Morning. A group of regional water utilities is about to tender for meter repair benches, and the bench builders want a stage from us. It's a two-axis belt-driven linear module, sold bare, that moves a sealant nozzle, a marking head or a small gripper over a tray of meters. The tray is loaded from the front, so nothing may stand in front of it. Travel at least 250 x 250 mm, a 2 kg tool, up to 1 m/s, and 40 N of push on each axis. Dry workshop, some dust. It bolts to a bench top or to rails.

The tender lets bidders pick their own motors, so both axes must take a NEMA 23 stepper (8 mm shaft, 5.1 mm holes on a 47.14 mm square, 0.64 N m at speed) and a 60 mm servo (50 mm pilot, holes on a 70 mm circle, up to 1.9 N m peak). The builders add motors, cables and fork sensors with two M3 screws 7 mm apart; give them somewhere to fix sensors on each axis. Neither axis may be longer than 560 mm over everything, and one person has to lift the stage, so under 5 kg without motors. The axes should be square within 0.2 mm in 250. Running into the end at 1 m/s mustn't break anything. The utilities also score upkeep: worn belts and guide play must be dealt with on site with hand tools.

Count on 400 stages a year. I'd like to build one for under €500 in parts and labour. Other travels will follow, so tooling we pay for should carry over to them. Remember who we are: a precision machining shop with three-axis machines and two fitters, so adjusting is fine but scraping and hand fitting aren't.

**Design reasoning**

**What the tray and the tool ask for**

1. *Travel.* 250 mm is asked. The length limit leaves room for more, so I take 287 mm, which lets the limit sensors act before the end. A 93 mm carriage and two 7.5 mm bumpers bring the profile to 395 mm. Over the pulley housings and the motor flange, each axis is 509 mm long.
2. *Worst load.* At full reach the tool is 289 mm from the middle of the X rail. The payload alone gives 2 x 9.81 x 0.289 = 5.7 N m of roll; with the arm's own weight I estimate 8.3 N m. A push of 40 N along X out there adds 40 x 0.289 = 11.6 N m of yaw.

**Keeping the front clear**

3. *One arm from one rail.* A second X rail under the arm's far end would remove most of the roll. It would also stand on the loading side and cost another guide. The Y axis therefore overhangs, and the X carriage takes the roll.
4. *The same module twice.* X lies flat with its belt up; Y stands on edge. One set of pieces serves both axes, which the price needs; only the X carriage will have to differ, as point 11 shows. Laid flat, Y would turn its tool face upward and need a plate reaching round the arm. On edge, the tool face is 8.5 mm from the middle of the X carriage, so a tool held close to it has little lever along X.
5. *Y motor behind the rail.* Its axis lies 75 mm behind the middle of the X rail, where its weight works against the roll. At the other end it would be 366 mm out, and a 1 kg motor would add 3.6 N m.

**Driving without a reducer**

6. *Pulley.* 25 teeth of 3 mm give 75 mm a turn, so 1 m/s is 800 rpm. The pitch radius is 11.94 mm, and 40 N needs 0.48 N m of the stepper's 0.64. A 2:1 reduction would double the motor speed, where a stepper loses torque, and add two pulleys and a belt.
7. *At servo peak,* 1.9 N m is 159 N in the belt. The 28 mm double disc coupling is rated 2 N m, so it has little to spare. It is bored to the buyer's motor.
8. *Two motor faces on one flange.* The stepper's holes lie 33.3 mm from the axis and the servo's 35 mm. With both squares in line they would run into each other, so the servo's is turned by 45 degrees and the flange becomes a star. The servo centres in the 50 mm bore. The stepper centres on four 5 mm shoulder screws in fitted seats.
9. *Split pulley housings.* Each parts on the pulley axis into a body and a cap, so a finished shaft with pulley and bearings is laid in. Lips hold the 12 x 21 x 5 bearings, with no retaining rings. Body and cap are dowelled and bored as a pair.

**A guide that fits the price**

10. *Rollers on rolled-in shafts.* Recirculating ball rails would carry more, but they cost more and need a machined seat along each profile. Here two 6 mm hardened shafts lie in open seats of the extrusion, and form rolls close the lips on them.
11. *Four 17 mm grooved rollers a carriage,* gripping the shafts from outside. The roll puts 8.3 / 0.031 / 2 = 134 N on each X roller. I estimate a static safety of 1.5. Larger rollers don't fit: the nests already leave 0.8 mm of side wall. A wider rail would help, but X would have to carry it on Y too. So the X carriage must be longer and run on eight rollers, which halves the roll on each to 67 N but takes length and money. How evenly they share it must be tested.
12. *Play* is taken up by two eccentric pins a carriage, with 0.5 mm of throw. The bracket covers those of X, so each pin has a second socket in its tip and is set from below.

**Belt ends that can be reached**

13. The upper belt run lies in the open face of the profile and the lower one returns through its hollow. Each end runs straight in between a clamp and a jaw with six tooth grooves. Two M4 screws lift the jaw into mesh; two M3 screws draw the clamp inward over 6 mm to set the tension. A cross pin takes the jaw along, so the pull doesn't rest on friction.

**Squaring without scraping**

14. The bracket is two 10 mm plates. Its base swings on one 4 mm dowel in the X carriage. The furthest screw is 71 mm away with 0.25 mm of room, which gives 0.25 / 71 x 250 = 0.88 mm in 250 each way. A dial gauge does the rest.

**Running into the end**

15. Two TPU bumpers at each end meet walls of the carriage itself. They can give 4.5 mm before anything else touches; I estimate that 1 m/s needs 3.4 mm. At full reach, though, that stop averages 1 / (2 x 0.0034) = 147 m/s², with a higher peak, and even at the average the tool alone puts 2 x 147 x 0.289 = 85 N m of yaw on the X rollers. When Y stops as hard, a tool level with the arm, 67 mm above the X shafts, adds 2 x 147 x 0.067 = 20 N m of roll to the 8.3. Longer shock absorbers must replace the bumpers on both axes; their stroke has to be worked out, and takes length.

**Making**

- Profile, housings, caps, feet, motor housings and belt clamps: 6063-T6 extrusions, sawn and milled. Carriages and jaws: extruded 6061-T6. The dies serve other travels; only the profile, shafts and belt change length.
- Bracket plates and sensor mounts: milled from 6061-T6 flat bar, as the plates are few and the mounts small.
- Pulleys: toothed 6061-T6 bar, faced, reamed and broached.
- Pulley shafts and spacers: turned stainless 303. Pulley flanges: turned 6061-T6. Roller pins and washers: 42CrMo4.
- Bumpers: drawn as moulded, 3,200 a year, but no mould is to be ordered, as bought absorbers take their place. Flags: laser-cut and formed 304. Wipers: die-cut felt.
- Bought: HTD 3M belts 15 mm wide, couplings, bearings, rollers, keys, pins, nuts and screws.
- No cables or hoses are fitted. The Y motor travels with X, so its cable needs a chain.

**Assembly and service**

1. Lay the shafts in the profile, roll the lips and load the slot nuts.
2. Build the carriage with rollers, wipers, clamps and open jaws; run it on and set the eccentrics.
3. Fit the housing bodies, lay in the pulley sets, thread the belt and raise the jaws.
4. Close the caps, tension the belt and lock the jaws.
5. Fit motor housing, coupling, flag and sensor mounts; add the feet to X.
6. Fit bracket and Y arm, and swing them square. Lock the front screws, take the arm off to lock the rear ones, refit it and check again.

For a new belt the jaws drop 1.5 mm and release the old one with the carriage in place. The caps come off, at the drive end after the motor housing. On X the Y arm comes off too, by three screws.

**Check against the brief**

- Travel 250 x 250 mm: met by the carriages as drawn, 287 x 287; the longer X carriage and the absorbers may take 37 mm of that at most. A tool that hangs down from the middle of its carriage meets the bracket near the X rail, which leaves it 289 - 43.5 = 245.5 mm along Y, less half its width: missed, unless it is set forward, which adds to the roll.
- Front clear: met; the X motor points forward too, but at the end of the rail, beside the tray.
- 2 kg tool: not shown; at full reach the four X rollers are at their limit, and a tool set forward goes past it. The eight must be worked out for that reach, then tested.
- 1 m/s: to be tested; it needs 800 rpm.
- 40 N on each axis: met by the drives, 0.48 of 0.64 N m, but missed in the X guide. With the full push along X at full reach, roller safety falls to about 1, which leaves no margin. A push along Y, level with the arm, adds 40 x 0.067 = 2.7 N m of roll, also past the limit. The spacing of the eight rollers on the longer carriage must be settled for both pushes.
- Both motors: met by the flange; a stepper needs four shoulder screws, bought with it, and a 200 W servo its own coupling bore.
- Length 560 mm: met as drawn, 509. To be checked again with the longer X carriage and the absorbers, which may add 51 mm at most.
- Under 5 kg: met as drawn, about 4.3; to be checked again with the same changes.
- Square within 0.2 mm in 250: to be tested on each stage; it is set to 0.1.
- Overrun at 1 m/s: missed on both axes. The X rollers won't bear the yaw when X stops with the tool at full reach, nor the roll when Y stops.
- Bench top or rails: met. The feet hold the profile 22 mm up, so the X motor flange clears a flat top by 1.9 mm; with 7 mm it would hang 13 mm below them.
- Sensors: met with two mounts on each axis. Those of X sit at its limits and leave 270 mm between them. The feet at the drive end stand 38.5 mm in from the profile's end, as further out they would cover the slot that a mount needs. The absorbers will shift these limits; mounts and feet can follow along the slots.
- Dry workshop, some dust: to be tested; felt wipes the shafts, but belt and shafts are open.
- Belts and play on site: met with hex keys and a spanner.
- €500: not costed; parts and the two fitters' hours, at 400 stages a year, must be priced before any die is ordered. The repeated module, roller guide, direct drive and shared extrusions serve it; the separate X carriage and the absorbers work against it.
- Tooling for other travels: met.
- No hand fitting: met; the rest is adjustment.

I haven't put the longer carriage and the absorbers into the model below. Both hold up its release.

design.py (build123d, millimetres) builds the pieces and their assembly, and ends with product, the parts list, where each made piece names the folder of its shop programs. Its other words: bodies: what moves as one, the first standing still; joins: how the copies of a body hold; joints: a tree, each at 0 in the pose drawn; flexible: thin and springy; stops: copies that meet at the end of a range; couples: gears, screws, belts and cables; order: each copy with the way it comes from, and how far; show: about six seconds of the product at work; stands: false if it is held, hung or bolted down; mounted: what a wall, door or bench holds; part_of: the larger machine; carries: the load of its use; yearly: how many are made in a year; spec: the ratings, loads, sizes and flows of such a product; tools: tool points with their payload. Part 1 of 2:

FILE: design.py
"""XY stage of two belt-driven linear modules with twin-shaft roller guides, sold without motors.

A module's frame: x along the travel from the idler end of the profile, y across, z up from its underside.
"""
import math

from build123d import *


# Threads: pitch, tap drill and clearance hole
PITCH = {3: 0.5, 4: 0.7, 5: 0.8}
TAP_DRILL = {3: 2.5, 4: 3.3, 5: 4.2}
CLEARANCE = {3: 3.4, 4: 4.5, 5: 5.5}
DRILL_POINT = 0.3  # height of a 118 degree point, in diameters
LEAD_IN = 0.4  # chamfer on shaft ends, bores and heads
BEVEL = 0.4  # on the edges of milled faces that show

# Profile
RAIL_L, RAIL_W = 395, 37
SIDE_H, SHOULDER_Z, NECK_Y = 20.3, 21, 15
SHAFT_D, SHAFT_Y, SHAFT_Z, SHAFT_L = 6, 15.5, 32.5, 394.5
LIP_R, LIP_Y = 4, 16.6
LIP_GRIP = 0.02  # form rolls press both shafts home to their gauge and close the lips on them by this
LIP_PLAY, LIP_FLARE = 0.2, 0.35  # as extruded the seats are open, and the shafts are laid in from the side
TROUGH_Y, TROUGH_Z = 10.5, 28.8  # deep enough for an opened belt jaw
SLOT_Z, SLOT_W, SLOT_LIP, SLOT_ROOM, SLOT_DEPTH = 11.5, 5.3, 1.8, 8.6, 6.3  # series 5 T-slot
RIB_PITCH, RIB_W, RIB_DEPTH = 1.2, 1, 0.08
RIB_ROWS = [(1.5, 6), (15.4, 4)]  # first flute and number of flutes, below and above the slot
HOLLOW = [(10.4, 7.9), (10.4, 17.6), (13, 19.4), (13, 24.5), (10.5, 27)]  # half of the belt's way back
PORT_Y, PORT_Z, PORT_BOSS_R, PORT_THREAD = 5.5, 24.5, 3.6, 13  # inner screw ports

# Pulley housing and its cap, split on the pulley's axis; they are dowelled together, and faced and bored as a pair
HOUSING_L, HOUSING_H, HOUSING_EDGE = 23.5, 43, 0.8
AXIS_Z = HOUSING_H / 2
CORNER_Y, CORNER_Z, CORNER_HOLE, CORNER_THREAD = 14.75, 18, 4.3, 11  # four lengthwise screws, about the axis
FLUTE_PITCH, FLUTE_W, FLUTE_DEPTH = 6.5, 3, 0.6
WINDOW_W, WINDOW_H, WINDOW_Z = 17.5, 5, 11.8  # the belt's two ways through, about the axis
POCKET_D, POCKET_W = 28, 19.6  # room for the pulley
OPENING_D = 19
SPLIT_PIN_Y, SPLIT_PIN_D, SPLIT_PIN_L, SPLIT_PIN_DEPTH = 3.25, 3, 8, 5  # two dowels, off centre so that the cap fits one way only
SPLIT_PIN_TIGHT, SPLIT_PIN_FREE = SPLIT_PIN_D - 0.01, SPLIT_PIN_D + 0.02  # in the housing and in the cap
NOSE_WAY_W, NOSE_WAY_H, NOSE_WAY_DEPTH = 21, 7, 3  # the belt clamp's nose stays clear while the bumpers give
MOUNT_R, MOUNT_ANGLE, MOUNT_THREAD, MOUNT_DRILL = 18.5, 135, 9, 11.5  # three M4 for the motor housing
NUT_WAY_L, NUT_WAY_H, NUT_WAY_DEPTH, NUT_WAY_R = 6.5, 7, 5, 2.6
PORT_SEAT_X, PORT_SEAT_D = 5.5, 7.5  # under the heads of the inner screws
CAP_L, CAP_FLANGE, NOSE_LOW, NOSE_HIGH, NOSE_R = 24.5, 7.5, 7.5, 27, 3
NOTCH, NOTCH_R = 4, 3.5  # room round a cap screw's head
BADGE_L, BADGE_W, BADGE_T = 32, 8.5, 0.8
BUMPER_L, BUMPER_W, BUMPER_R, BUMPER_DRAFT = 7.5, 7.5, 2.2, 2
BUMPER_TOP, BUMPER_LOW = AXIS_Z - CORNER_Z, SHAFT_Z + LIP_R - AXIS_Z - CORNER_Z  # about its stem
STEM_D, STEM_L, BARB_D, BARBS = 3.5, 6, 3.9, (2.5, 4.5)  # in a 3.3 hole

# Belt drive: HTD 3M
BELT_PITCH, BELT_W, BELT_BACK, BELT_LAND = 3, 15, 0.8, 0.38
BELT_TOOTH = [(0.35, 1.15), (0.65, 0.94), (0.88, 0.55), (1.1, 0)]  # half a tooth: along the belt, depth
TEETH = 25
PITCH_R = TEETH * BELT_PITCH / (2 * math.pi)
PULLEY_R, PULLEY_W = PITCH_R - BELT_LAND, 16.5
GROOVE_DEPTH, GROOVE_R, GROOVE_MOUTH = 1.3, 0.92, 2.3
RIM_D, RIM_T, RIM_FLARE = 26, 1, 0.3  # pulley flange
BEARING_BORE, BEARING_D, BEARING_W, BEARING_Y = 12, 21, 5, 11  # 6801
BEARING_SEAT_D = BEARING_D + 0.01  # H7
BEARING_RINGS = (14.9, 15.3)
SEAT_PLAY = 0.2  # each side of a bearing, for the lengths of pulley and flanges
COLLAR_D, COLLAR_Y = 14.5, PULLEY_W / 2 + RIM_T  # the shaft's collar: one bearing stops on it, and from the other side the rest
COLLAR_L = BEARING_Y - COLLAR_Y
PULLEY_BORE, LAND_START = 12.1, -3  # the pulley slides over the journal and onto its key before the press begins
JOURNAL_D, LAND_D = BEARING_BORE + 0.005, PULLEY_BORE + 0.025  # k5 under the bearings, a press under the pulley
FLANGE_BORE, SPACER_BORE = PULLEY_BORE + 0.1, BEARING_BORE + 0.1  # both slip on, and are clamped between collar and bearing
COUPLING_BORE, STUB_D, STUB_END = 10, 9.98, 49  # the drive shaft in the coupling
KEY_W, KEY_L, KEY_SEAT, KEY_TOP, KEY_PLAY = 4, 14, 2.5, 7.8, 0.03  # DIN 6885
COUPLING_D, COUPLING_L, COUPLING_HUB, COUPLING_END, MOTOR_SHAFT_D = 28, 35, 12, 72.5, 8

# Motor housing: its x lies along the module, its z on the pulley's axis
BELL_L, STAR_T = 63, 7.5
STEPPER_SQUARE, STEPPER_HOLES = 56.4, 47.14  # NEMA 23
FITTED_D, FITTED_DEPTH = 5, 1.5  # H7 seats for the 5 x 6 M4 shoulder screws that centre a NEMA 23 by its 5.1 holes
SERVO_SQUARE, SERVO_CIRCLE, PILOT_D = 60, 70, 50  # 60 mm servo
STAR_R = 2
BELL_X, BELL_Y, BELL_FLAT = 26.5, 28, 12.3
BELL_VALLEY, BELL_RIB = (18.4, 22.6), (22.2, 22.2)
VALLEY_R, BELL_RIB_R = 8.2, 1  # the valleys take the radius of a long end mill
PAD_D, PAD_H, SPIGOT_H, SHAFT_WAY_D = 46, 1.5, 2.2, 16
BELL_FLOOR, BELL_STEP, BELL_BORE = 5, 17, 46
PORTHOLE_W, PORTHOLE_Z, PORTHOLE_R = 18, (19.5, 55), 2.6
RELIEF_CIRCLE, RELIEF_ANGLE, RELIEF_R, RELIEF_DEPTH = 45, 53, 7, 6

# Carriage
CAR_L, CAR_W, CAR_LOW, CAR_TOP, CAR_R, CAR_EDGE = 93, 72, 25, 50, 2, 0.7
CHANNEL_Y, ROOF_Y, ROOF_Z = 19.5, 10.3, 42
STOP_Z, STOP_T = 37, 3.2  # a wall at each corner of the channel reaches down to the profile's lip and takes the whole bumper
WING_WAY_W, WING_WAY_R, WING_TOP = 13.6, 2.6, 43  # between those walls, room for the belt jaws' wings
RECESS_W, RECESS_DEPTH, RECESS_R = 35, 1, 1.5
BAR_X, BAR_W = 20, 9
REED_PITCH, REED_W, REED_DEPTH = 5.5, 2.5, 0.4
TOOL_OUTER, TOOL_INNER, TOOL_SMALL = (34, 30), (10, 26), (BAR_X, 12)  # M5, M5 and M4, in each quarter; two of the inner four are dowel holes
TOOL_THREAD, TOOL_DRILL = 9, 11.5
ROLLER_X, ROLLER_Y = 22.5, 26
ROLLER_BORE, ROLLER_D, ROLLER_W, ROLLER_INNER_D, ROLLER_INNER_W = 5, 17, 7, 8.5, 8  # LFR50/5-6
WASHER_BORE, WASHER_D, WASHER_T = 5.1, 10, 1  # ground to 0.005, as it sets the roller's height
NUT_SPACER_L = 1.5  # brings the eccentric's nut out of its nest, where a spanner takes it
NEST_D, NEST_TOP = 18.4, SHAFT_Z + ROLLER_INNER_W / 2 + WASHER_T
PIN_D, PIN_HEAD_D, PIN_HEAD_H, PIN_L, PIN_PLAIN = 4.99, 8.5, 4, 21, 12
PIN_PILOT = PIN_PLAIN - ROLLER_INNER_W - WASHER_T + 2.5 * PITCH[5]  # in the carriage, for the plain shank and its thread's run-out
ECC, ECC_BORE, ECC_HEAD_D, ECC_HEAD_H, ECC_SEAT_D, ECC_SEAT_Z = 0.5, 7, 12, 3.5, 13, 46
ECC_JOURNAL_D, ECC_JOURNAL, ECC_L, ECC_PLAIN = ECC_BORE - 0.03, 8.2, 26.5, 17.5  # below the head; the tip passes over a slot sensor on the profile's side
SOCKET_AF, SOCKET_DEPTH, SOCKET_DRILL = 4, 2.5, 2.9
SOCKET_SINK_D = 6.5  # the countersink round an eccentric's socket
TIP_SOCKET_AF = 2.5  # a second socket, by which an eccentric is set from below when its head is covered
WIPER_X, WIPER_Y, WIPER_D, WIPER_L, WIPER_TOP = 40, 21.7, 7, 10, 36
PLUG_D = WIPER_D + 0.8  # the felt, squeezed by a tenth in its nest
LOCK_X, LOCK_Y, LOCK_TRAVEL, LOCK_SEAT_W, LOCK_SEAT_Z = 36, 12.5, 6, 7.5, 45.4
JACK_Y, JACK_Z, JACK_ROOM = 3.3, 44.9, 3  # tension screws
JACK_L, JACK_THREAD, JACK_DRILL = 16, 13, 15
FLAG_X, FLAG_SCREWS, FLAG_THREAD, FLAG_DRILL = 39, (36, 42.5), 6.5, 8

# Belt anchor: each end of the belt runs straight in between a toothed jaw below and the clamp above; x from the carriage's end
BELT_TOP, BELT_ROOT = AXIS_Z + PITCH_R + BELT_BACK, AXIS_Z + PULLEY_R
CLAMP_L, CLAMP_FRONT, CLAMP_LOW, CLAMP_R = 20, -1, BELT_TOP - 0.1, 0.4  # it squeezes the belt by 0.1
LUG_X, LUG_T, LUG_W, LUG_TOP, LUG_R, LUG_HOLE = 3, 4, 12, 47.6, 3, 3.5
JACK_ROOM_L = LUG_X + LUG_T + LOCK_TRAVEL / 2
BELT_PIN_X, BELT_PIN_D, BELT_PIN_L, CLAMP_NOSE_R = 0.5, 2.5, 20, 2.5
BELT_PIN_Z, BELT_PIN_HOLE = CLAMP_LOW + CLAMP_NOSE_R, BELT_PIN_D - 0.01
JAW_X = LOCK_X - CAR_L / 2
JAW_L = 2 * (BELT_PIN_X - BELT_PIN_D / 2 - JAW_X)  # its walls end on the pin
JAW_W, JAW_WAY_W, JAW_LOW, JAW_TEETH, JAW_GROOVE_D = 20, BELT_W + 0.6, 30.4, 6, 2
JAW_DROP = 1.5  # without its screws the jaw lies this much lower, on the profile's lips, and the belt slides in over its teeth
WING_L, WING_SPAN, WING_LOW = 8, 33, SHAFT_Z + LIP_R + JAW_DROP

# Sensor flag and sensor mount
FLAG_W, FLAG_T, FLAG_BEND = 12, 1, 1
FLAG_TOP, FLAG_STEP, FLAG_LOW, FLAG_OUT, FLAG_IN = 47.5, 28, 11, 7, 3.5
FLAG_SLOT = 9
MOUNT_L, MOUNT_W, MOUNT_T, MOUNT_CORNER = 28, 13, 3, 1.5
MOUNT_HOLE_X, MOUNT_HOLE_D, SENSOR_Y = 9, 5.3, 3.5  # two M3 for a slot sensor of the EE-SX674 pattern
TAB_W, TAB_L, TAB_T, TAB_DIP, TAB_R, TAB_ROOT = 4.6, 4.8, 2.5, 2, 4, 1.6  # the tab is milled, and square underneath
MOUNT_PLACES = [(95, 0), (377, 180)], [(46, 180), (267.5, 0)]  # at the limits of X, and parked along Y until its limits are set; and the way that the tab points

# Foot: y outward from the profile's side, z from the bench
FOOT_L, FOOT_OUT, FOOT_LEDGE, FOOT_LIFT, FOOT_T, FOOT_H, FOOT_WALL = 67, 20.5, 9, 22, 7.5, 38, 3  # the lift keeps the star of the X motor housing off the bench
FOOT_FILLET, FOOT_R = 5, 4
FOOT_SCREW_X, FOOT_HOLE_X, FOOT_HOLE_Y = 22.5, 29, 14
FOOT_PLACES = (46.5, 323)  # clear of the sensor mounts

# Cross bracket: about the X carriage's face
BRACKET_W, BRACKET_T, BASE_FRONT, BASE_BACK, BASE_R = 87, 10, -42, 53, 4
BASE_SLOT, SINK_W, SINK_DEPTH = 7, 9, 5.5
KEY_WAY_W, KEY_WAY_END, KEY_WAY_R = 8, -22, 1.5  # open slots over the front belt clamp's screws
KEY_SLOT_L = LOCK_TRAVEL + KEY_WAY_W  # over the rear clamp's screws
UPRIGHT_X, UPRIGHT_H, UPRIGHT_R, REBATE, REBATE_W = 40.5, 60, 6, 1, RAIL_W + 0.4
ARM_Z = 49  # the Y profile's middle
BRACKET_PITCH, DOWEL_Y, DOWEL_D, DOWEL_L = 30, 38.5, 4, 12
DOWEL_TIGHT, DOWEL_FREE = DOWEL_D - 0.02, DOWEL_D + 0.02  # in the base, and in the upright and the carriage
CLOCK_D = 3  # a thinner pin in the carriage's second dowel hole clocks the base for its screws, and lets it swing to square the axes
CLOCK_TIGHT = CLOCK_D - 0.02  # in the base
UPRIGHT_THREAD, UPRIGHT_DRILL, DOWEL_DEPTH = 13.5, 16, 7

# The carriages' places along their profiles, and the overhang of Y
X_AT, Y_AT, OVERHANG = 185, 334.5, 343
END_STOP = BUMPER_L + CAR_L / 2

FROM_BASE = (Align.CENTER, Align.CENTER, Align.MIN)
FROM_TOP = (Align.CENTER, Align.CENTER, Align.MAX)


def quarters(x, y):
    return [(x, y), (-x, y), (-x, -y), (x, -y)]


def polar(r, angle):
    return r * math.cos(math.radians(angle)), r * math.sin(math.radians(angle))


def rounded(corners):
    """A face from corners (x, y) or (x, y, radius)."""
    face = Face(Wire.make_polygon([c[:2] for c in corners]))
    if face.normal_at().Z < 0:
        face = Face(Wire.make_polygon([c[:2] for c in corners[::-1]]))
    for x, y, r in (c for c in corners if len(c) > 2 and c[2]):
        face = face.fillet_2d(r, [min(face.vertices(), key=lambda v: math.hypot(v.X - x, v.Y - y))])
    return face


def both_sides(half):
    """An outline from its half on the side x > 0."""
    return half + [(-c[0], *c[1:]) for c in half[::-1]]


def turned(outline):
    """A solid of revolution about z from points (radius, z)."""
    return Solid.revolve(Face(Wire.make_polygon([(r, 0, z) for r, z in outline])), 360, Axis.Z)


def drilled(d, depth):
    """A blind hole from z = 0 down, with the drill's point."""
    return turned([(0, 0), (d / 2, 0), (d / 2, -depth), (0, -depth - DRILL_POINT * d)])


def tapped(m, thread, depth):
    """A blind tapped hole from z = 0 down."""
    r = TAP_DRILL[m] / 2
    return turned([(0, 0), (m / 2, 0), (m / 2, -thread), (r, -thread), (r, -depth), (0, -depth - 2 * DRILL_POINT * r)])


def hexagon(af, low, high):
    return Solid.extrude(Face(Wire.make_polygon([(*polar(af / math.sqrt(3), 60 * k), low) for k in range(6)])), (0, 0, high - low))


def facing(origin, normal, x_dir=None):
    return Location(Plane(origin=origin, x_dir=x_dir, z_dir=normal))


# ---------------------------------------------------------------- Profile and guide

CORNER_SCREWS = [(y, AXIS_Z + z) for y, z in quarters(CORNER_Y, CORNER_Z)]
LOW_SCREWS, HIGH_SCREWS = CORNER_SCREWS[2:], CORNER_SCREWS[:2]
INNER_SCREWS = [(PORT_Y, PORT_Z), (-PORT_Y, PORT_Z)]


def profile_section(rolled=True):
    """With the lips rolled onto the shafts, or open as extruded."""
    flare = 0 if rolled else LIP_FLARE
    t_slot = rounded(both_sides([(SLOT_W / 2 + 0.4, 0), (SLOT_W / 2, 0.4), (SLOT_W / 2, SLOT_LIP), (SLOT_ROOM / 2, SLOT_LIP, 0.2),
                                 (SLOT_ROOM / 2, SLOT_DEPTH - 1.4), (SLOT_ROOM / 2 - 1.4, SLOT_DEPTH)]))
    with BuildSketch() as hollow:
        add(rounded(both_sides([(y, z, 1) for y, z in HOLLOW])))
        with Locations(*INNER_SCREWS):
            Circle(PORT_BOSS_R, mode=Mode.SUBTRACT)
            Rectangle(2 * PORT_BOSS_R, 2 * PORT_BOSS_R, align=(Align.CENTER, Align.MIN), mode=Mode.SUBTRACT)
    with BuildSketch() as section:
        add(rounded(both_sides([(RAIL_W / 2, 0, 0.5), (RAIL_W / 2, SIDE_H, 0.6), (NECK_Y, SHOULDER_Z, 0.5), (NECK_Y, SHAFT_Z - LIP_R - 0.6, 0.5),
                                (LIP_Y, SHAFT_Z - LIP_R - flare, 0.4), (LIP_Y, SHAFT_Z + LIP_R + flare, 0.8), (TROUGH_Y, SHAFT_Z + LIP_R, 2), (TROUGH_Y, TROUGH_Z, 0.5)])))
        if rolled:
            with Locations((SHAFT_Y, SHAFT_Z), (-SHAFT_Y, SHAFT_Z)):
                Circle((SHAFT_D - LIP_GRIP) / 2, mode=Mode.SUBTRACT)
        else:
            with Locations((SHAFT_Y + SHAFT_D / 2, SHAFT_Z), (-SHAFT_Y - SHAFT_D / 2, SHAFT_Z)):
                SlotOverall(2 * SHAFT_D, SHAFT_D + LIP_PLAY, mode=Mode.SUBTRACT)
        # a T-slot in each side
        with Locations(Location((RAIL_W / 2, SLOT_Z), 90), Location((-RAIL_W / 2, SLOT_Z), -90), Location()):
            add(t_slot, mode=Mode.SUBTRACT)
        with Locations(*[(side * RAIL_W / 2, z + k * RIB_PITCH) for side in (1, -1) for z, count in RIB_ROWS for k in range(count)]):
            Polygon((RIB_DEPTH, 0), (0, RIB_W / 2), (-RIB_DEPTH, 0), (0, -RIB_W / 2), mode=Mode.SUBTRACT)
        add(hollow.sketch, mode=Mode.SUBTRACT)
        with Locations(*INNER_SCREWS, *LOW_SCREWS):
            Circle(TAP_DRILL[4] / 2, mode=Mode.SUBTRACT)
    return section.face()


def make_profile(rolled=True):
    section = profile_section(rolled)
    with BuildPart() as profile:
        extrude(Plane.YZ * section, amount=RAIL_L, dir=(1, 0, 0))
        with Locations(*[facing((x, y, z), (way, 0, 0)) for x, way in ((0, -1), (RAIL_L, 1)) for y, z in INNER_SCREWS + LOW_SCREWS]):
            Cylinder(4 / 2, PORT_THREAD, align=FROM_TOP, mode=Mode.SUBTRACT)
    return profile.part


def make_guide_shaft():
    with BuildPart() as shaft:
        with BuildSketch(Plane.YZ):
            Circle(SHAFT_D / 2)
        extrude(amount=SHAFT_L / 2, both=True)
        chamfer(shaft.edges().filter_by(GeomType.CIRCLE), LEAD_IN)
    return shaft.part


# ---------------------------------------------------------------- Pulley housings

MOUNT_HOLES = [polar(MOUNT_R, angle) for angle in (0, MOUNT_ANGLE, -MOUNT_ANGLE)]
FLUTES = (-FLUTE_PITCH, 0, FLUTE_PITCH)
SPLIT_PINS = [(SPLIT_PIN_Y, AXIS_Z + z) for z in (CORNER_Z, -CORNER_Z)]


def pulley_room():
    """The openings, bearing grooves and pulley pocket, about z."""
    outer = BEARING_Y + BEARING_W + SEAT_PLAY
    half = [(POCKET_D / 2, POCKET_W / 2), (OPENING_D / 2, POCKET_W / 2), (OPENING_D / 2, BEARING_Y - SEAT_PLAY), (BEARING_SEAT_D / 2, BEARING_Y - SEAT_PLAY),
            (BEARING_SEAT_D / 2, outer), (OPENING_D / 2, outer), (OPENING_D / 2, RAIL_W / 2 - LEAD_IN), (OPENING_D / 2 + LEAD_IN, RAIL_W / 2), (0, RAIL_W / 2)]
    return turned(half + [(r, -z) for r, z in half[::-1]])


def housing_section(width=RAIL_W):
    with BuildSketch() as section:
        Rectangle(width, HOUSING_H, align=(Align.CENTER, Align.MIN))
        with Locations((0, AXIS_Z + WINDOW_Z), (0, AXIS_Z - WINDOW_Z)):
            RectangleRounded(WINDOW_W, WINDOW_H, 0.8, mode=Mode.SUBTRACT)
    return section.face()


def make_pulley_housing():
    section, room = housing_section(), pulley_room()
    with BuildPart() as housing:
        extrude(Plane.YZ * section, amount=HOUSING_L, dir=(1, 0, 0))
        chamfer(housing.edges().filter_by(Axis.X).filter_by(lambda e: abs(e.center().Y) > CORNER_Y), HOUSING_EDGE)
        with Locations(*[(HOUSING_L / 2, y, z) for y in FLUTES for z in (0, HOUSING_H)]):
            Box(HOUSING_L, FLUTE_W, 2 * FLUTE_DEPTH, mode=Mode.SUBTRACT)
        with Locations(facing((HOUSING_L, 0, AXIS_Z), (0, 1, 0))):
            add(room, mode=Mode.SUBTRACT)
        # upper holes: threads for the cap, and at the far end the bumpers' stems
        with Locations(*[facing((HOUSING_L, y, z), (1, 0, 0)) for y, z in HIGH_SCREWS]):
            add(tapped(4, CORNER_THREAD, HOUSING_L + 1), mode=Mode.SUBTRACT)
        with Locations(*[facing((HOUSING_L, y, z), (1, 0, 0)) for y, z in LOW_SCREWS]):
            Hole(CORNER_HOLE / 2, HOUSING_L)
        with Locations(*[facing((HOUSING_L, y, z), (1, 0, 0)) for y, z in INNER_SCREWS]):
            CounterBoreHole(CORNER_HOLE / 2, PORT_SEAT_D / 2, HOUSING_L - PORT_SEAT_X, HOUSING_L)
        with Locations(*[facing((HOUSING_L + x, 0, AXIS_Z + z), (0, 1, 0)) for x, z in MOUNT_HOLES[1:]]):
            Cylinder(4 / 2, RAIL_W, mode=Mode.SUBTRACT)
        with Locations(*[facing((HOUSING_L, y, z), (1, 0, 0)) for y, z in SPLIT_PINS]):
            add(drilled(SPLIT_PIN_TIGHT, SPLIT_PIN_DEPTH), mode=Mode.SUBTRACT)
        with BuildSketch(Plane.YZ):
            with Locations((0, BELT_PIN_Z)):
                RectangleRounded(NOSE_WAY_W, NOSE_WAY_H, NUT_WAY_R)
        extrude(amount=NOSE_WAY_DEPTH, mode=Mode.SUBTRACT)
        # notches that open the ends of the T-slots
        with BuildSketch(Plane.YZ):
            with Locations((RAIL_W / 2, SLOT_Z), (-RAIL_W / 2, SLOT_Z)):
                RectangleRounded(2 * NUT_WAY_DEPTH, NUT_WAY_H, NUT_WAY_R)
        extrude(amount=NUT_WAY_L, mode=Mode.SUBTRACT)
    return housing.part


def cap_outline(inset=0.0):
    """The cap seen from the side; inset gives the floor of the flutes."""
    run = CAP_L - CAP_FLANGE
    up, down = (HOUSING_H - NOSE_HIGH) / run, NOSE_LOW / run
    drop, rise = inset * math.hypot(1, up), inset * math.hypot(1, down)
    return rounded([(0, inset), (0, HOUSING_H - inset), (CAP_FLANGE + (inset - drop) / up, HOUSING_H - inset), (CAP_L - inset, NOSE_HIGH - drop + inset * up, NOSE_R - inset),
                    (CAP_L - inset, NOSE_LOW + rise - inset * down, NOSE_R - inset), (CAP_FLANGE + (inset - rise) / down, inset)])


def make_housing_cap():
    room = pulley_room()
    side, core = cap_outline(), cap_outline(FLUTE_DEPTH)
    with BuildPart() as cap:
        extrude(Plane.XZ * side, amount=RAIL_W / 2, both=True)
        with BuildSketch(*[Plane.XZ.offset(y) for y in FLUTES]):
            Rectangle(CAP_L + 1, HOUSING_H, align=(Align.MIN, Align.MIN))
            add(core, mode=Mode.SUBTRACT)
        extrude(amount=FLUTE_W / 2, both=True, mode=Mode.SUBTRACT)
        with BuildSketch(Plane.YZ.offset(CAP_FLANGE)):
            with Locations(*[(y, AXIS_Z + z) for y, z in quarters(CORNER_Y + NOTCH, CORNER_Z + NOTCH)]):
                RectangleRounded(4 * NOTCH, 4 * NOTCH, NOTCH_R)
        extrude(amount=CAP_L, mode=Mode.SUBTRACT)
        chamfer([e for e in cap.edges().filter_by(Axis.X) if abs(abs(e.center().Z - AXIS_Z) - AXIS_Z) < 0.01 and abs(e.center().Y) > CORNER_Y], HOUSING_EDGE)
        with Locations(facing((0, 0, AXIS_Z), (0, 1, 0))):
            add(room, mode=Mode.SUBTRACT)
        with Locations(*[facing((CAP_FLANGE, y, z), (1, 0, 0)) for y, z in CORNER_SCREWS]):
            Hole(CORNER_HOLE / 2, CAP_FLANGE)
        with Locations(*[facing((0, y, z), (-1, 0, 0)) for y, z in SPLIT_PINS]):
            add(drilled(SPLIT_PIN_FREE, SPLIT_PIN_DEPTH), mode=Mode.SUBTRACT)
        with Locations(*[facing((MOUNT_R, way * RAIL_W / 2, AXIS_Z), (0, way, 0)) for way in (1, -1)]):
            add(tapped(4, MOUNT_THREAD, MOUNT_DRILL), mode=Mode.SUBTRACT)
    return cap.part


def make_badge():
    with BuildPart() as badge:
        with BuildSketch():
            SlotOverall(BADGE_L, BADGE_W)
        extrude(amount=BADGE_T)
    return badge.part


def make_bumper():
    """Along z from the housing's face; its flat side, toward -y, lies on the profile's lip."""
    def outline(z):
        less = z * math.tan(math.radians(BUMPER_DRAFT))
        return Pos(0, 0, z) * rounded(both_sides([(BUMPER_W / 2 - less, BUMPER_LOW + less, 0.8 - less), (BUMPER_W / 2 - less, BUMPER_TOP - less, BUMPER_R - less)]))

    with BuildPart() as bumper:
        loft([outline(0), outline(BUMPER_L)], ruled=True)
        barbs = [corner for z in BARBS for corner in ((STEM_D / 2, 0.3 - z), (BARB_D / 2, -z), (STEM_D / 2, -0.8 - z))]
        add(turned([(0, 0), (STEM_D / 2, 0), *barbs, (STEM_D / 2 - LEAD_IN, -STEM_L), (0, -STEM_L)]))
    return bumper.part


# ---------------------------------------------------------------- Belt drive, each piece about z

def pulley_section():
    centre = PULLEY_R - GROOVE_DEPTH + GROOVE_R
    flank = 20  # degrees by which a groove opens
    x, y = polar(GROOVE_R, 90 + flank)
    with BuildSketch() as groove:
        with BuildLine():
            ThreePointArc((centre + x, y), (centre - GROOVE_R, 0), (centre + x, -y))
            Polyline((centre + x, -y), (PULLEY_R, -GROOVE_MOUTH / 2), (PULLEY_R + 1, 0), (PULLEY_R, GROOVE_MOUTH / 2), (centre + x, y))
        make_face()
    with BuildSketch() as section:
        Circle(PULLEY_R)
        with PolarLocations(0, TEETH):
            add(groove.sketch, mode=Mode.SUBTRACT)
    return section.face()


def make_pulley():
    section = pulley_section()
    with BuildPart() as pulley:
        extrude(section, amount=PULLEY_W / 2, both=True)
        Hole(PULLEY_BORE / 2)
        chamfer(pulley.edges().filter_by(GeomType.CIRCLE).filter_by(lambda e: abs(e.radius - PULLEY_BORE / 2) < 0.01), LEAD_IN)
        Box(KEY_TOP, KEY_W + KEY_PLAY, PULLEY_W, align=(Align.MIN, Align.CENTER, Align.CENTER), mode=Mode.SUBTRACT)
    return pulley.part


def make_pulley_flange():  # guides the belt
    with BuildPart() as flange:
        with BuildSketch(Plane.XZ):
            add(rounded([(FLANGE_BORE / 2, RIM_T), (RIM_D / 2, RIM_T), (RIM_D / 2, RIM_FLARE), (PULLEY_R, 0), (FLANGE_BORE / 2, 0)]))
        revolve(axis=Axis.Z)
    return flange.part


def make_pulley_spacer():  # between the outer flange and its bearing
    return make_ring(SPACER_BORE, COLLAR_D, COLLAR_L)


FLUSH_END = BEARING_Y + BEARING_W
LONG_SEAT = [(JOURNAL_D / 2, LAND_START - 0.5), (LAND_D / 2, LAND_START), (LAND_D / 2, COLLAR_Y), (COLLAR_D / 2, COLLAR_Y)]
SHORT_SEAT = [(COLLAR_D / 2, BEARING_Y), (JOURNAL_D / 2, BEARING_Y)]


def shaft_outline(end):
    """From the flush end over the pulley's land and the collar to the far end of the second journal: (radius, z)."""
    r = JOURNAL_D / 2
    return [(r - LEAD_IN, -FLUSH_END), (r, LEAD_IN - FLUSH_END), *LONG_SEAT, *SHORT_SEAT, (r, end - LEAD_IN), (r - LEAD_IN, end)]


def drive_outline():
    shoulder = RAIL_W / 2
    return shaft_outline(shoulder) + [(STUB_D / 2, shoulder), (STUB_D / 2, STUB_END - LEAD_IN), (STUB_D / 2 - LEAD_IN, STUB_END)]


def on_axis(outline):
    return rounded([(0, outline[0][1]), *outline, (0, outline[-1][1])])


def make_idler_shaft():
    with BuildPart() as shaft:
        with BuildSketch(Plane.XZ):
            add(on_axis(shaft_outline(FLUSH_END)))
        revolve(axis=Axis.Z)
    return shaft.part


def make_drive_shaft():
    with BuildPart() as shaft:
        with BuildSketch(Plane.XZ):
            add(on_axis(drive_outline()))
        revolve(axis=Axis.Z)
        with BuildSketch(Plane.YZ.offset(BEARING_BORE / 2 - KEY_SEAT)):
            SlotOverall(KEY_L, KEY_W, rotation=90)
        extrude(amount=KEY_W, mode=Mode.SUBTRACT)
    return shaft.part


def star_section():
    with BuildSketch() as star:
        RectangleRounded(STEPPER_SQUARE, STEPPER_SQUARE, STAR_R)
        RectangleRounded(SERVO_SQUARE, SERVO_SQUARE, STAR_R, rotation=45)
    return star.face()


def bell_outline():
    quarter = [(BELL_X, BELL_FLAT, 0), (*BELL_RIB, BELL_RIB_R), (*BELL_VALLEY, VALLEY_R), (BELL_FLAT, BELL_Y, 0)]
    return both_sides([(x, -y, r) for x, y, r in quarter[::-1]] + quarter)


STEPPER_SCREWS = quarters(STEPPER_HOLES / 2, STEPPER_HOLES / 2)
MOTOR_HOLES = STEPPER_SCREWS + [polar(SERVO_CIRCLE / 2, 90 * k) for k in range(4)]
RELIEFS = [polar(RELIEF_CIRCLE / 2, way * RELIEF_ANGLE) for way in (1, -1)]
SPIGOT_D = OPENING_D - 0.03
BELL_FOOT = [(SPIGOT_D / 2, LEAD_IN - SPIGOT_H), (SPIGOT_D / 2, 0), (PAD_D / 2, 0), (PAD_D / 2, PAD_H)]
BELL_INSIDE = [(PILOT_D / 2, BELL_L - LEAD_IN), (PILOT_D / 2, BELL_STEP + (PILOT_D - BELL_BORE) / 2), (BELL_BORE / 2, BELL_STEP), (BELL_BORE / 2, BELL_FLOOR)]


def make_motor_housing():
    star = star_section()
    with BuildPart() as bell:
        extrude(Pos(0, 0, BELL_L - STAR_T) * star, amount=STAR_T, dir=(0, 0, 1))
        chamfer(bell.edges().group_by(Axis.Z)[-1], BEVEL)
        extrude(Pos(0, 0, PAD_H) * rounded(bell_outline()), amount=BELL_L - STAR_T - PAD_H)
        add(turned([(0, -SPIGOT_H), (SPIGOT_D / 2 - LEAD_IN, -SPIGOT_H), *BELL_FOOT, (0, PAD_H)]))
        add(turned([(0, BELL_L), (PILOT_D / 2 + LEAD_IN, BELL_L), *BELL_INSIDE, (0, BELL_FLOOR)]), mode=Mode.SUBTRACT)
        Hole(SHAFT_WAY_D / 2)
        with BuildSketch(Plane.YZ):
            with Locations((0, sum(PORTHOLE_Z) / 2)):
                RectangleRounded(PORTHOLE_W, PORTHOLE_Z[1] - PORTHOLE_Z[0], PORTHOLE_R)
        extrude(amount=BELL_X + 1, both=True, mode=Mode.SUBTRACT)
        with Locations(Plane.XY.offset(BELL_L)):
            with Locations(*MOTOR_HOLES):
                Hole(4 / 2, STAR_T)
            with Locations(*STEPPER_SCREWS):
                Hole(FITTED_D / 2, FITTED_DEPTH)
            with Locations(*RELIEFS):
                Hole(RELIEF_R, RELIEF_DEPTH)
        with Locations(*[(x, y, BELL_FLOOR) for x, y in MOUNT_HOLES]):
            Hole(CLEARANCE[4] / 2, BELL_FLOOR)
    return bell.part


# ---------------------------------------------------------------- Carriage: about its middle, heights as in the module

FIXED_PINS = [(x, -ROLLER_Y) for x in (-ROLLER_X, ROLLER_X)]
ECCENTRICS = [(x, ROLLER_Y) for x in (-ROLLER_X, ROLLER_X)]
TOOL_HOLES = quarters(*TOOL_OUTER) + quarters(*TOOL_INNER)[1::2]
TOOL_DOWELS = quarters(*TOOL_INNER)[::2]
JAW_SCREWS = [(0, y) for y in (LOCK_Y, -LOCK_Y)]
JAW_GROOVES = [(k - (JAW_TEETH - 1) / 2) * BELT_PITCH for k in range(JAW_TEETH)]
JAW_GROOVE_Z = BELT_ROOT - GROOVE_DEPTH + JAW_GROOVE_D / 2
WING_WAY_L = CAR_L - 2 * STOP_T
JACK_SCREWS = [(y, JACK_Z) for y in (JACK_Y, -JACK_Y)]
REEDS = (-REED_PITCH, 0, REED_PITCH)
FIELD_L = 2 * BAR_X - BAR_W  # the recess between the two bars
REED_L = FIELD_L - 0.4
FIELDS = (-FIELD_L - BAR_W, 0, FIELD_L + BAR_W)


def carriage_section():
    return rounded(both_sides([(ROOF_Y, ROOF_Z, 0.5), (ROOF_Y, STOP_Z, 0.4), (CHANNEL_Y, STOP_Z, 0.5), (CHANNEL_Y, CAR_LOW, 0.5),
                               (CAR_W / 2 - CAR_EDGE, CAR_LOW), (CAR_W / 2, CAR_LOW + CAR_EDGE), (CAR_W / 2, CAR_TOP - CAR_EDGE), (CAR_W / 2 - CAR_EDGE, CAR_TOP)]))


def make_carriage():
    with BuildPart() as carriage:
        extrude(Plane.YZ * carriage_section(), amount=CAR_L / 2, both=True)
        with BuildSketch():
            RectangleRounded(CAR_L, CAR_W, CAR_R)
        extrude(amount=CAR_TOP, mode=Mode.INTERSECT)
        # the tool face: three reeded fields with two bars between them
        with BuildSketch(Plane.XY.offset(CAR_TOP)):
            with Locations(*[(x, 0) for x in FIELDS]):
                RectangleRounded(FIELD_L, RECESS_W, RECESS_R)
        extrude(amount=-RECESS_DEPTH, mode=Mode.SUBTRACT)
        with BuildSketch(Plane.XY.offset(CAR_TOP)):
            with Locations(*[(x, y) for x in FIELDS for y in REEDS]):
                SlotOverall(REED_L, REED_W)
        extrude(amount=-RECESS_DEPTH - REED_DEPTH, mode=Mode.SUBTRACT)
        with Locations(Plane.XY.offset(CAR_TOP)):
            with Locations(*TOOL_HOLES):
                add(tapped(5, TOOL_THREAD, TOOL_DRILL), mode=Mode.SUBTRACT)
            with Locations(*TOOL_DOWELS):
                CounterSinkHole(DOWEL_FREE / 2, DOWEL_FREE / 2 + LEAD_IN, counter_sink_angle=90)
            with Locations(*quarters(*TOOL_SMALL)):
                Hole(4 / 2)
            with Locations(*FIXED_PINS):
                Hole(ROLLER_BORE / 2)
            with Locations(*ECCENTRICS):
                CounterBoreHole(ECC_BORE / 2, ECC_SEAT_D / 2, CAR_TOP - ECC_SEAT_Z)
        # slots for the belt clamps' screws
        for width, floor in ((LOCK_SEAT_W, LOCK_SEAT_Z), (CLEARANCE[4], WING_TOP)):
            with BuildSketch(Plane.XY.offset(floor)):
                with Locations(*quarters(LOCK_X, LOCK_Y)):
                    SlotCenterToCenter(LOCK_TRAVEL, width)
            extrude(amount=CAR_TOP - floor, mode=Mode.SUBTRACT)
        # underneath: room for the belt jaws' wings, and nests for the rollers and wipers
        with BuildSketch():
            with Locations(*JAW_SCREWS):
                RectangleRounded(WING_WAY_L, WING_WAY_W, WING_WAY_R)
        extrude(amount=WING_TOP, mode=Mode.SUBTRACT)
        with Locations(*quarters(ROLLER_X, ROLLER_Y)):
            Cylinder(NEST_D / 2, NEST_TOP, align=FROM_BASE, mode=Mode.SUBTRACT)
        with Locations(*quarters(WIPER_X, WIPER_Y)):
            Cylinder(WIPER_D / 2, WIPER_TOP, align=FROM_BASE, mode=Mode.SUBTRACT)
        # the ends: room for the clamps' lugs, and threads for the tension screws
        for way in (1, -1):
            with BuildSketch(Plane.YZ.offset(way * CAR_L / 2)):
                with Locations((0, JACK_Z + JACK_ROOM)):
                    RectangleRounded(2 * (JACK_Y + JACK_ROOM), 4 * JACK_ROOM, JACK_ROOM, align=(Align.CENTER, Align.MAX))
            extrude(amount=-way * JACK_ROOM_L, mode=Mode.SUBTRACT)
            with Locations(*[facing((way * (CAR_L / 2 - JACK_ROOM_L), y, z), (way, 0, 0)) for y, z in JACK_SCREWS]):
                add(tapped(3, JACK_THREAD, JACK_DRILL), mode=Mode.SUBTRACT)
        # the flag fits at any corner
        with Locations(*[facing((x, y, z), (0, y, 0)) for x, y in quarters(FLAG_X, CAR_W / 2) for z in FLAG_SCREWS]):
            add(tapped(3, FLAG_THREAD, FLAG_DRILL), mode=Mode.SUBTRACT)
    return carriage.part


def socket(af=SOCKET_AF):
    """A hexagon socket from z = 0 down, with its pilot hole."""
    return hexagon(af, -SOCKET_DEPTH, 0) + drilled(af, SOCKET_DRILL)


def make_fixed_pin():
    """Like a screw: the head stands on z = 0."""
    with BuildPart() as pin:
        Cylinder(PIN_HEAD_D / 2, PIN_HEAD_H, align=FROM_BASE)
        Cylinder(PIN_D / 2, PIN_L, align=FROM_TOP)
        chamfer(pin.edges().sort_by(Axis.Z)[0], 0.5)
        chamfer(pin.edges().sort_by(Axis.Z)[-1], LEAD_IN)
        with Locations((0, 0, PIN_HEAD_H)):
            add(socket(), mode=Mode.SUBTRACT)
    return pin.part


def make_eccentric_pin():
    with BuildPart() as pin:
        Cylinder(ECC_HEAD_D / 2, ECC_HEAD_H, align=FROM_BASE)
        Cylinder(ECC_JOURNAL_D / 2, ECC_JOURNAL, align=FROM_TOP)
        with Locations((ECC, 0)):
            Cylinder(PIN_D / 2, ECC_L, align=FROM_TOP)
        chamfer(pin.edges().sort_by(Axis.Z)[0], 0.5)
        chamfer(pin.edges().sort_by(Axis.Z)[-1], LEAD_IN)
        with Locations((0, 0, ECC_HEAD_H)):
            add(socket(), mode=Mode.SUBTRACT)
            Cone(0, SOCKET_SINK_D / 2, SOCKET_SINK_D * DRILL_POINT, align=FROM_TOP, mode=Mode.SUBTRACT)
        with Locations(facing((ECC, 0, -ECC_L), (0, 0, -1), (1, 0, 0))):
            add(socket(TIP_SOCKET_AF), mode=Mode.SUBTRACT)
    return pin.part


def make_roller_washer():
    return make_ring(WASHER_BORE, WASHER_D, WASHER_T)


def make_nut_spacer():
    return make_ring(WASHER_BORE, WASHER_D, NUT_SPACER_L)


def make_wiper():
    with BuildPart() as wiper:
        Cylinder(PLUG_D / 2, WIPER_L, align=FROM_TOP)
    return wiper.part


def clamp_outline():
    """The belt clamp seen from the side; its round nose leads the belt in."""
    r, nose = CLAMP_R, BELT_PIN_Z + CLAMP_NOSE_R
    with BuildSketch() as side:
        add(rounded([(BELT_PIN_X, CLAMP_LOW), (BELT_PIN_X, nose), (CLAMP_FRONT, nose, r), (CLAMP_FRONT, ROOF_Z, r), (-LUG_X, ROOF_Z), (-LUG_X, LUG_TOP),
                     (-LUG_X - LUG_T, LUG_TOP), (-LUG_X - LUG_T, ROOF_Z), (-CLAMP_L, ROOF_Z, r), (-CLAMP_L, CLAMP_LOW, r)]))
        with Locations((BELT_PIN_X, BELT_PIN_Z)):
            Circle(CLAMP_NOSE_R)
    return side.face()


def make_belt_clamp():
    """It lies between the roof and the belt's back. The tension screws draw it inward by its lug, and its pin takes the jaw along. All but its nose is."""
    side = clamp_outline()
    front = rounded(both_sides([(BELT_W / 2, CLAMP_LOW), (BELT_W / 2, ROOF_Z), (LUG_W / 2, ROOF_Z), (LUG_W / 2, LUG_TOP, LUG_R)]))
    with BuildPart() as clamp:
        extrude(Plane.XZ * side, amount=BELT_W / 2, both=True)
        extrude(Plane.YZ * front, amount=CLAMP_L, both=True, mode=Mode.INTERSECT)
        with Locations(facing((BELT_PIN_X, 0, BELT_PIN_Z), (0, 1, 0))):
            Hole(BELT_PIN_HOLE / 2)
        with Locations(*[facing((-LUG_X, y, z), (1, 0, 0)) for y, z in JACK_SCREWS]):
            Hole(LUG_HOLE / 2)
    return clamp.part


def jaw_section():
    r = CLAMP_R
    return rounded(both_sides([(JAW_W / 2, JAW_LOW, r), (JAW_W / 2, WING_LOW), (WING_SPAN / 2, WING_LOW, r), (WING_SPAN / 2, WING_TOP, r)]))


def make_belt_jaw():
    """About its middle. Two screws draw its wings up against the carriage, which lifts its teeth into the belt and locks the tension."""
    with BuildPart() as jaw:
        extrude(Plane.YZ * jaw_section(), amount=JAW_L / 2, both=True)
        with Locations(*[facing((x, 0, JAW_GROOVE_Z), (0, 1, 0)) for x in JAW_GROOVES]):
            Hole(JAW_GROOVE_D / 2)
        with Locations((0, 0, BELT_ROOT)):
            Box(JAW_L, JAW_WAY_W, WING_TOP, align=FROM_BASE, mode=Mode.SUBTRACT)
        with Locations(*[(way * (WING_L + JAW_L) / 2, 0, WING_LOW) for way in (1, -1)]):
            Box(JAW_L, WING_SPAN, WING_TOP, align=FROM_BASE, mode=Mode.SUBTRACT)
        with Locations(*[(x, y, WING_TOP) for x, y in JAW_SCREWS]):
            Hole(4 / 2)
    return jaw.part


# ---------------------------------------------------------------- Flag, sensor mount, foot and bracket

def make_sensor_flag():
    """Its inner face lies on the carriage's side at y = 0."""
    inner, outer, t = FLAG_BEND, FLAG_BEND + FLAG_T, FLAG_T
    side = rounded([(0, FLAG_TOP), (0, FLAG_STEP, outer), (t - FLAG_OUT, FLAG_STEP, inner), (t - FLAG_OUT, FLAG_LOW + t, inner), (FLAG_IN, FLAG_LOW + t),
                    (FLAG_IN, FLAG_LOW), (-FLAG_OUT, FLAG_LOW, outer), (-FLAG_OUT, FLAG_STEP + t, outer), (-t, FLAG_STEP + t, inner), (-t, FLAG_TOP)])
    with BuildPart() as flag:
        extrude(Plane.YZ * side, amount=FLAG_W / 2, both=True)
        with BuildSketch(Plane.XZ):
            with Locations((0, sum(FLAG_SCREWS) / 2)):
                SlotCenterToCenter(FLAG_SLOT, CLEARANCE[3], rotation=90)
        extrude(amount=FLAG_T, mode=Mode.SUBTRACT)
    return flag.part


TAB_END = MOUNT_L / 2 + TAB_L
MOUNT_SCREWS = [(x, 0) for x in (MOUNT_HOLE_X, -MOUNT_HOLE_X)]
SENSOR_SCREWS = [(0, y) for y in (SENSOR_Y, -SENSOR_Y)]


def mount_outline():
    half = [(-MOUNT_L / 2, MOUNT_W / 2, MOUNT_CORNER), (MOUNT_L / 2, MOUNT_W / 2, MOUNT_CORNER), (MOUNT_L / 2, TAB_W / 2, TAB_ROOT), (TAB_END, TAB_W / 2, 0)]
    return rounded(half + [(x, -y, r) for x, y, r in half[::-1]])


def make_sensor_mount():
    """Its tab dips into the T-slot and keeps it from turning."""
    side = rounded([(-MOUNT_L / 2, 0), (TAB_END - TAB_T, 0), (TAB_END - TAB_T, -TAB_DIP), (TAB_END, -TAB_DIP), (TAB_END, MOUNT_T, TAB_R), (-MOUNT_L / 2, MOUNT_T)])
    with BuildPart() as mount:
        extrude(mount_outline(), amount=MOUNT_T, both=True)
        chamfer(mount.edges().group_by(Axis.Z)[-1], BEVEL)
        extrude(Plane.XZ * side, amount=MOUNT_W / 2, both=True, mode=Mode.INTERSECT)
        with Locations(*MOUNT_SCREWS):
            Hole(MOUNT_HOLE_D / 2)
        with Locations(*SENSOR_SCREWS):
            Hole(3 / 2)
    return mount.part


def foot_section():
    return rounded([(-FOOT_LEDGE, 0, 0.5), (FOOT_OUT, 0), (FOOT_OUT, FOOT_T - 0.6), (FOOT_OUT - 0.6, FOOT_T), (FOOT_WALL, FOOT_T, FOOT_FILLET), (FOOT_WALL, FOOT_H - 1),
                    (FOOT_WALL - 1, FOOT_H), (0, FOOT_H), (0, FOOT_LIFT, 0.4), (-FOOT_LEDGE, FOOT_LIFT, 0.5)])


def make_foot():
    with BuildPart() as foot:
        extrude(Plane.YZ * foot_section(), amount=FOOT_L / 2, both=True)
        extrude(rounded(both_sides([(FOOT_L / 2, -FOOT_LEDGE), (FOOT_L / 2, FOOT_OUT, FOOT_R)])), amount=FOOT_H, mode=Mode.INTERSECT)
        extrude(Plane.XZ * rounded(both_sides([(FOOT_L / 2, 0), (FOOT_L / 2, FOOT_H, FOOT_R)])), amount=FOOT_OUT, both=True, mode=Mode.INTERSECT)
        with Locations(*[(x, FOOT_HOLE_Y, FOOT_T) for x in (FOOT_HOLE_X, -FOOT_HOLE_X)]):
            Hole(CLEARANCE[5] / 2)
        with Locations(*[facing((x, FOOT_WALL, FOOT_LIFT + SLOT_Z), (0, 1, 0)) for x in (FOOT_SCREW_X, -FOOT_SCREW_X)]):
            Hole(CLEARANCE[5] / 2)
    return foot.part


UPRIGHT_MIDDLE = UPRIGHT_X + BRACKET_T / 2
BRACKET_SCREWS = (-BRACKET_PITCH, 0, BRACKET_PITCH)
BASE_SLOTS = quarters(TOOL_OUTER[0], TOOL_OUTER[1] + BASE_SLOT / 2)
DOWELS = (DOWEL_Y, -DOWEL_Y)
BASE_PIVOT, BASE_CLOCK = TOOL_DOWELS
BRACKET_DOWELS = [(UPRIGHT_MIDDLE, y, BRACKET_T) for y in DOWELS] + [(*BASE_PIVOT, 0)]
KEY_SLOTS = [(LOCK_X, y) for y in (LOCK_Y, -LOCK_Y)]


def base_outline():
    """With the two open slots in its front edge."""
    outer, inner = LOCK_Y + KEY_WAY_W / 2, LOCK_Y - KEY_WAY_W / 2
    half = [(BASE_BACK, BRACKET_W / 2, 1), (BASE_FRONT, BRACKET_W / 2, BASE_R), (BASE_FRONT, outer, KEY_WAY_R), (KEY_WAY_END, outer, KEY_WAY_W / 2 - 0.5),
            (KEY_WAY_END, inner, KEY_WAY_W / 2 - 0.5), (BASE_FRONT, inner, KEY_WAY_R)]
    return half + [(x, -y, r) for x, y, r in half[::-1]]

def make_bracket_base():
    with BuildPart() as base:
        with BuildSketch():
            add(rounded(base_outline()))
            with Locations(*KEY_SLOTS):
                SlotOverall(KEY_SLOT_L, KEY_WAY_W, mode=Mode.SUBTRACT)
            with Locations(*BASE_SLOTS):
                SlotCenterToCenter(BASE_SLOT, CLEARANCE[5], rotation=90, mode=Mode.SUBTRACT)
        extrude(amount=BRACKET_T)
        chamfer(base.faces().sort_by(Axis.Z)[-1].outer_wire().edges(), BEVEL)
        with BuildSketch(Plane.XY.offset(BRACKET_T)):
            with Locations(*BASE_SLOTS):
                SlotCenterToCenter(BASE_SLOT, SINK_W, rotation=90)
        extrude(amount=-SINK_DEPTH, mode=Mode.SUBTRACT)
        # screws and dowels of the upright
        with Locations(*[facing((UPRIGHT_MIDDLE, y, 0), (0, 0, -1)) for y in BRACKET_SCREWS]):
            CounterBoreHole(CLEARANCE[5] / 2, SINK_W / 2, SINK_DEPTH)
        with Locations(*[(UPRIGHT_MIDDLE, y) for y in DOWELS]):
            Hole(DOWEL_TIGHT / 2)
        # the dowel on which it swings on the carriage, and the clocking pin
        for place, d in ((BASE_PIVOT, DOWEL_TIGHT), (BASE_CLOCK, CLOCK_TIGHT)):
            with Locations(facing((*place, 0), (0, 0, -1))):
                add(drilled(d, DOWEL_DEPTH), mode=Mode.SUBTRACT)
    return base.part


def upright_outline():
    return both_sides([(BRACKET_W / 2, 0, 0), (BRACKET_W / 2, UPRIGHT_H, UPRIGHT_R)])


def make_bracket_upright():
    """Its front lies on x = 0. The Y profile rests on the lower flank of the rebate. Its holes are."""
    middle = ARM_Z - BRACKET_T
    with BuildPart() as upright:
        extrude(Plane.YZ * rounded(upright_outline()), amount=BRACKET_T, dir=(1, 0, 0))
        with Locations((0, 0, middle - RAIL_W / 2)):
            Box(2 * REBATE, BRACKET_W, REBATE_W, align=FROM_BASE, mode=Mode.SUBTRACT)
        with Locations(*[facing((BRACKET_T, y, middle), (1, 0, 0)) for y in BRACKET_SCREWS]):
            CounterBoreHole(CLEARANCE[5] / 2, SINK_W / 2, SINK_DEPTH - REBATE)
        with Locations(*[facing((BRACKET_T / 2, y, 0), (0, 0, -1)) for y in BRACKET_SCREWS]):
            add(tapped(5, UPRIGHT_THREAD, UPRIGHT_DRILL), mode=Mode.SUBTRACT)
        with Locations(*[facing((BRACKET_T / 2, y, 0), (0, 0, -1)) for y in DOWELS]):
            add(drilled(DOWEL_FREE, DOWEL_DEPTH), mode=Mode.SUBTRACT)
    return upright.part


# ---------------------------------------------------------------- Bought parts

CENTRES = RAIL_L + 2 * HOUSING_L
LOOP = 2 * CENTRES + TEETH * BELT_PITCH
BELT_TEETH = 2 * round(LOOP / BELT_PITCH / 2)


def belt_point(s, h):
    """The point s along the pitch line from the top of the idler, toward the drive pulley, and h outside it."""
    s, half = s % LOOP, LOOP / 2
    way, s = (1, s) if s < half else (-1, s - half)
    turn = max(s - CENTRES, 0) / PITCH_R
    return RAIL_L / 2 + way * (min(s, CENTRES) - CENTRES / 2 + (PITCH_R + h) * math.sin(turn)), AXIS_Z + way * (PITCH_R + h) * math.cos(turn)


def make_belt():
    """The belt's run round both pulleys. It is cut from the roll and ends in the carriage's two jaws; as these move along it, it is drawn closed"""
    tooth = [(-u, depth) for u, depth in BELT_TOOTH[::-1]] + BELT_TOOTH
    teeth = [belt_point(k * LOOP / BELT_TEETH + u, -BELT_LAND - depth) for k in range(BELT_TEETH) for u, depth in tooth]
    back = Pos(RAIL_L / 2, AXIS_Z) * SlotCenterToCenter(CENTRES, 2 * (PITCH_R + BELT_BACK))
    side = Face(back.wire(), [Wire.make_polygon(teeth)])
    with BuildPart() as belt:
        extrude(Plane.XZ.offset(BELT_W / 2) * side, amount=BELT_W, dir=(0, 1, 0), clean=False)
    return belt.part


def make_ring(bore, outside, width):
    with BuildPart() as ring:
        Cylinder(outside / 2, width, align=FROM_BASE)
        Hole(bore / 2)
    return ring.part


def make_roller():
    """The outer ring of a grooved track roller, about its middle."""
    with BuildPart() as roller:
        with BuildSketch(Plane.XZ):
            with Locations((ROLLER_INNER_D / 2 + 0.1, 0)):
                Rectangle((ROLLER_D - ROLLER_INNER_D) / 2 - 0.1, ROLLER_W, align=(Align.MIN, Align.CENTER))
            with Locations((ROLLER_Y - SHAFT_Y + 0.1, 0)):
                Circle(SHAFT_D / 2 + 0.1, mode=Mode.SUBTRACT)
        revolve(axis=Axis.Z)
    return roller.part


def make_coupling():
    """A double disc coupling with slit clamp hubs; z = 0 is the end that holds the drive shaft."""
    disc, bolt_r, slit = 1.5, 10, 0.8
    with BuildPart() as coupling:
        Cylinder(COUPLING_D / 2, COUPLING_L, align=FROM_BASE)
        fillet(coupling.edges().filter_by(GeomType.CIRCLE), 2)
        with Locations((0, 0, COUPLING_HUB), (0, 0, COUPLING_L - COUPLING_HUB - disc)):
            add(turned([(COUPLING_D / 2 - 1.5, 0), (COUPLING_D, 0), (COUPLING_D, disc), (COUPLING_D / 2 - 1.5, disc)]), mode=Mode.SUBTRACT)
        Cylinder(COUPLING_BORE / 2, COUPLING_L - COUPLING_HUB, align=FROM_BASE, mode=Mode.SUBTRACT)
        Hole(MOTOR_SHAFT_D / 2)
        for end in (facing((0, 0, COUPLING_L), (0, 0, 1), (1, 0, 0)), facing((0, 0, 0), (0, 0, -1), (1, 0, 0))):
            with Locations(end):
                Box(COUPLING_D, slit, COUPLING_HUB - 2, align=FROM_TOP, mode=Mode.SUBTRACT)
                with GridLocations(0, 2 * bolt_r, 1, 2):
                    Cylinder(1.6, 3, align=FROM_TOP, mode=Mode.SUBTRACT)
                # two clamp screws across the slit, their heads sunk
                for way in (1, -1):
                    with Locations(facing((way * 9, way * 4, -5), (0, way, 0))):
                        Cylinder(2.9, COUPLING_D / 2, align=FROM_BASE, mode=Mode.SUBTRACT)
                        Cylinder(2.7, 3, align=FROM_BASE)
                        add(hexagon(2.5, 1.3, 3), mode=Mode.SUBTRACT)
                        Cylinder(1.5, 8, align=FROM_TOP)
    return coupling.part


def make_screw(m, length, head_d, head_h, key, button=False):
    with BuildPart() as screw:
        if button:
            with BuildSketch(Plane.XZ):
                with BuildLine():
                    rim = Polyline((0.2 * head_d, head_h), (0, head_h), (0, 0), (head_d / 2, 0), (head_d / 2, 0.15 * head_h))
                    RadiusArc(rim @ 0, rim @ 1, 0.6 * head_d)
                make_face()
            revolve(axis=Axis.Z)
        else:
            Cylinder(head_d / 2, head_h, align=FROM_BASE)
            chamfer(screw.edges().sort_by(Axis.Z)[-1], 0.1 * head_h)
        Cylinder(m / 2, length, align=FROM_TOP)
        chamfer(screw.edges().sort_by(Axis.Z)[0], 0.12 * m)
        add(hexagon(key, 0.45 * head_h, head_h), mode=Mode.SUBTRACT)
    return screw.part


def make_cap_screw(m, length):
    head_d, key = {3: (5.5, 2.5), 4: (7, 3), 5: (8.5, 4)}[m]
    return make_screw(m, length, head_d, m, key)


def make_nut():  # with a nylon insert
    with BuildPart() as nut:
        add(hexagon(8, 0, 4.7))
        add(turned([(2.5, 0), (4, 0), (4.7, 0.5), (4.7, 4.2), (4, 4.7), (2.5, 4.7)]), mode=Mode.INTERSECT)
        add(turned([(2.5, 4.7), (3.75, 4.7), (3.75, 5.6), (3.2, 6.2), (2.5, 6.2)]))
    return nut.part


def make_dowel(d, length):
    with BuildPart() as dowel:
        Cylinder(d / 2, length, align=FROM_BASE)
        chamfer(dowel.edges().filter_by(GeomType.CIRCLE), d / 10)
    return dowel.part


def make_key():
    with BuildPart() as key:
        with BuildSketch():
            SlotOverall(KEY_L, KEY_W)
        extrude(amount=KEY_W)
    return key.part


def make_slot_nut():
    """A series 5 nut with a sprung ball, which is drawn pressed in; its shoulders lie on z = 0."""
    with BuildPart() as nut:
        extrude(Plane.YZ.offset(-4) * rounded(both_sides([(2.7, -3.7), (4, -2.4), (4, 0), (2.4, 0), (2.4, 0.8)])), amount=11.5, dir=(1, 0, 0))
        with Locations((5.9, 0, SLOT_LIP - SLOT_DEPTH + 1)):
            Sphere(1)
        Hole(5 / 2)
    return nut.part


# ---------------------------------------------------------------- Places

DOWN = Rot(180, 0, 0)
X_MODULE = Pos(0, 0, FOOT_LIFT)  # the feet stand on z = 0
BRACKET = X_MODULE * Pos(X_AT, 0, CAR_TOP)
Y_MODULE = BRACKET * facing((UPRIGHT_X + REBATE, -OVERHANG, ARM_Z), (-1, 0, 0), (0, 1, 0))
MODULES = [X_MODULE, Y_MODULE]
ENDS = [module * end for module in MODULES for end in (Pos(RAIL_L, 0, 0), Rot(0, 0, 180))]  # drive and idler end of X, then of Y
CARRIAGES = [X_MODULE * Pos(X_AT, 0, 0) * Rot(0, 0, 180), Y_MODULE * Pos(Y_AT, 0, 0)]
CLAMPS = [carriage * Rot(0, 0, turn) * Pos(CAR_L / 2, 0, 0) for carriage in CARRIAGES for turn in (0, 180)]
JAWS = [clamp * Pos(JAW_X, 0, 0) for clamp in CLAMPS]
FLAGS = [module * Pos(at + FLAG_X, -CAR_W / 2, 0) for module, at in zip(MODULES, (X_AT, Y_AT))]
ROLLERS = [carriage * Pos(x, y, SHAFT_Z) for carriage in CARRIAGES for x, y in FIXED_PINS + [(x + ECC, y) for x, y in ECCENTRICS]]
NUT_SEATS = [carriage * Pos(x + ECC, y, SHAFT_Z - ROLLER_INNER_W / 2 - NUT_SPACER_L) for carriage in CARRIAGES for x, y in ECCENTRICS]
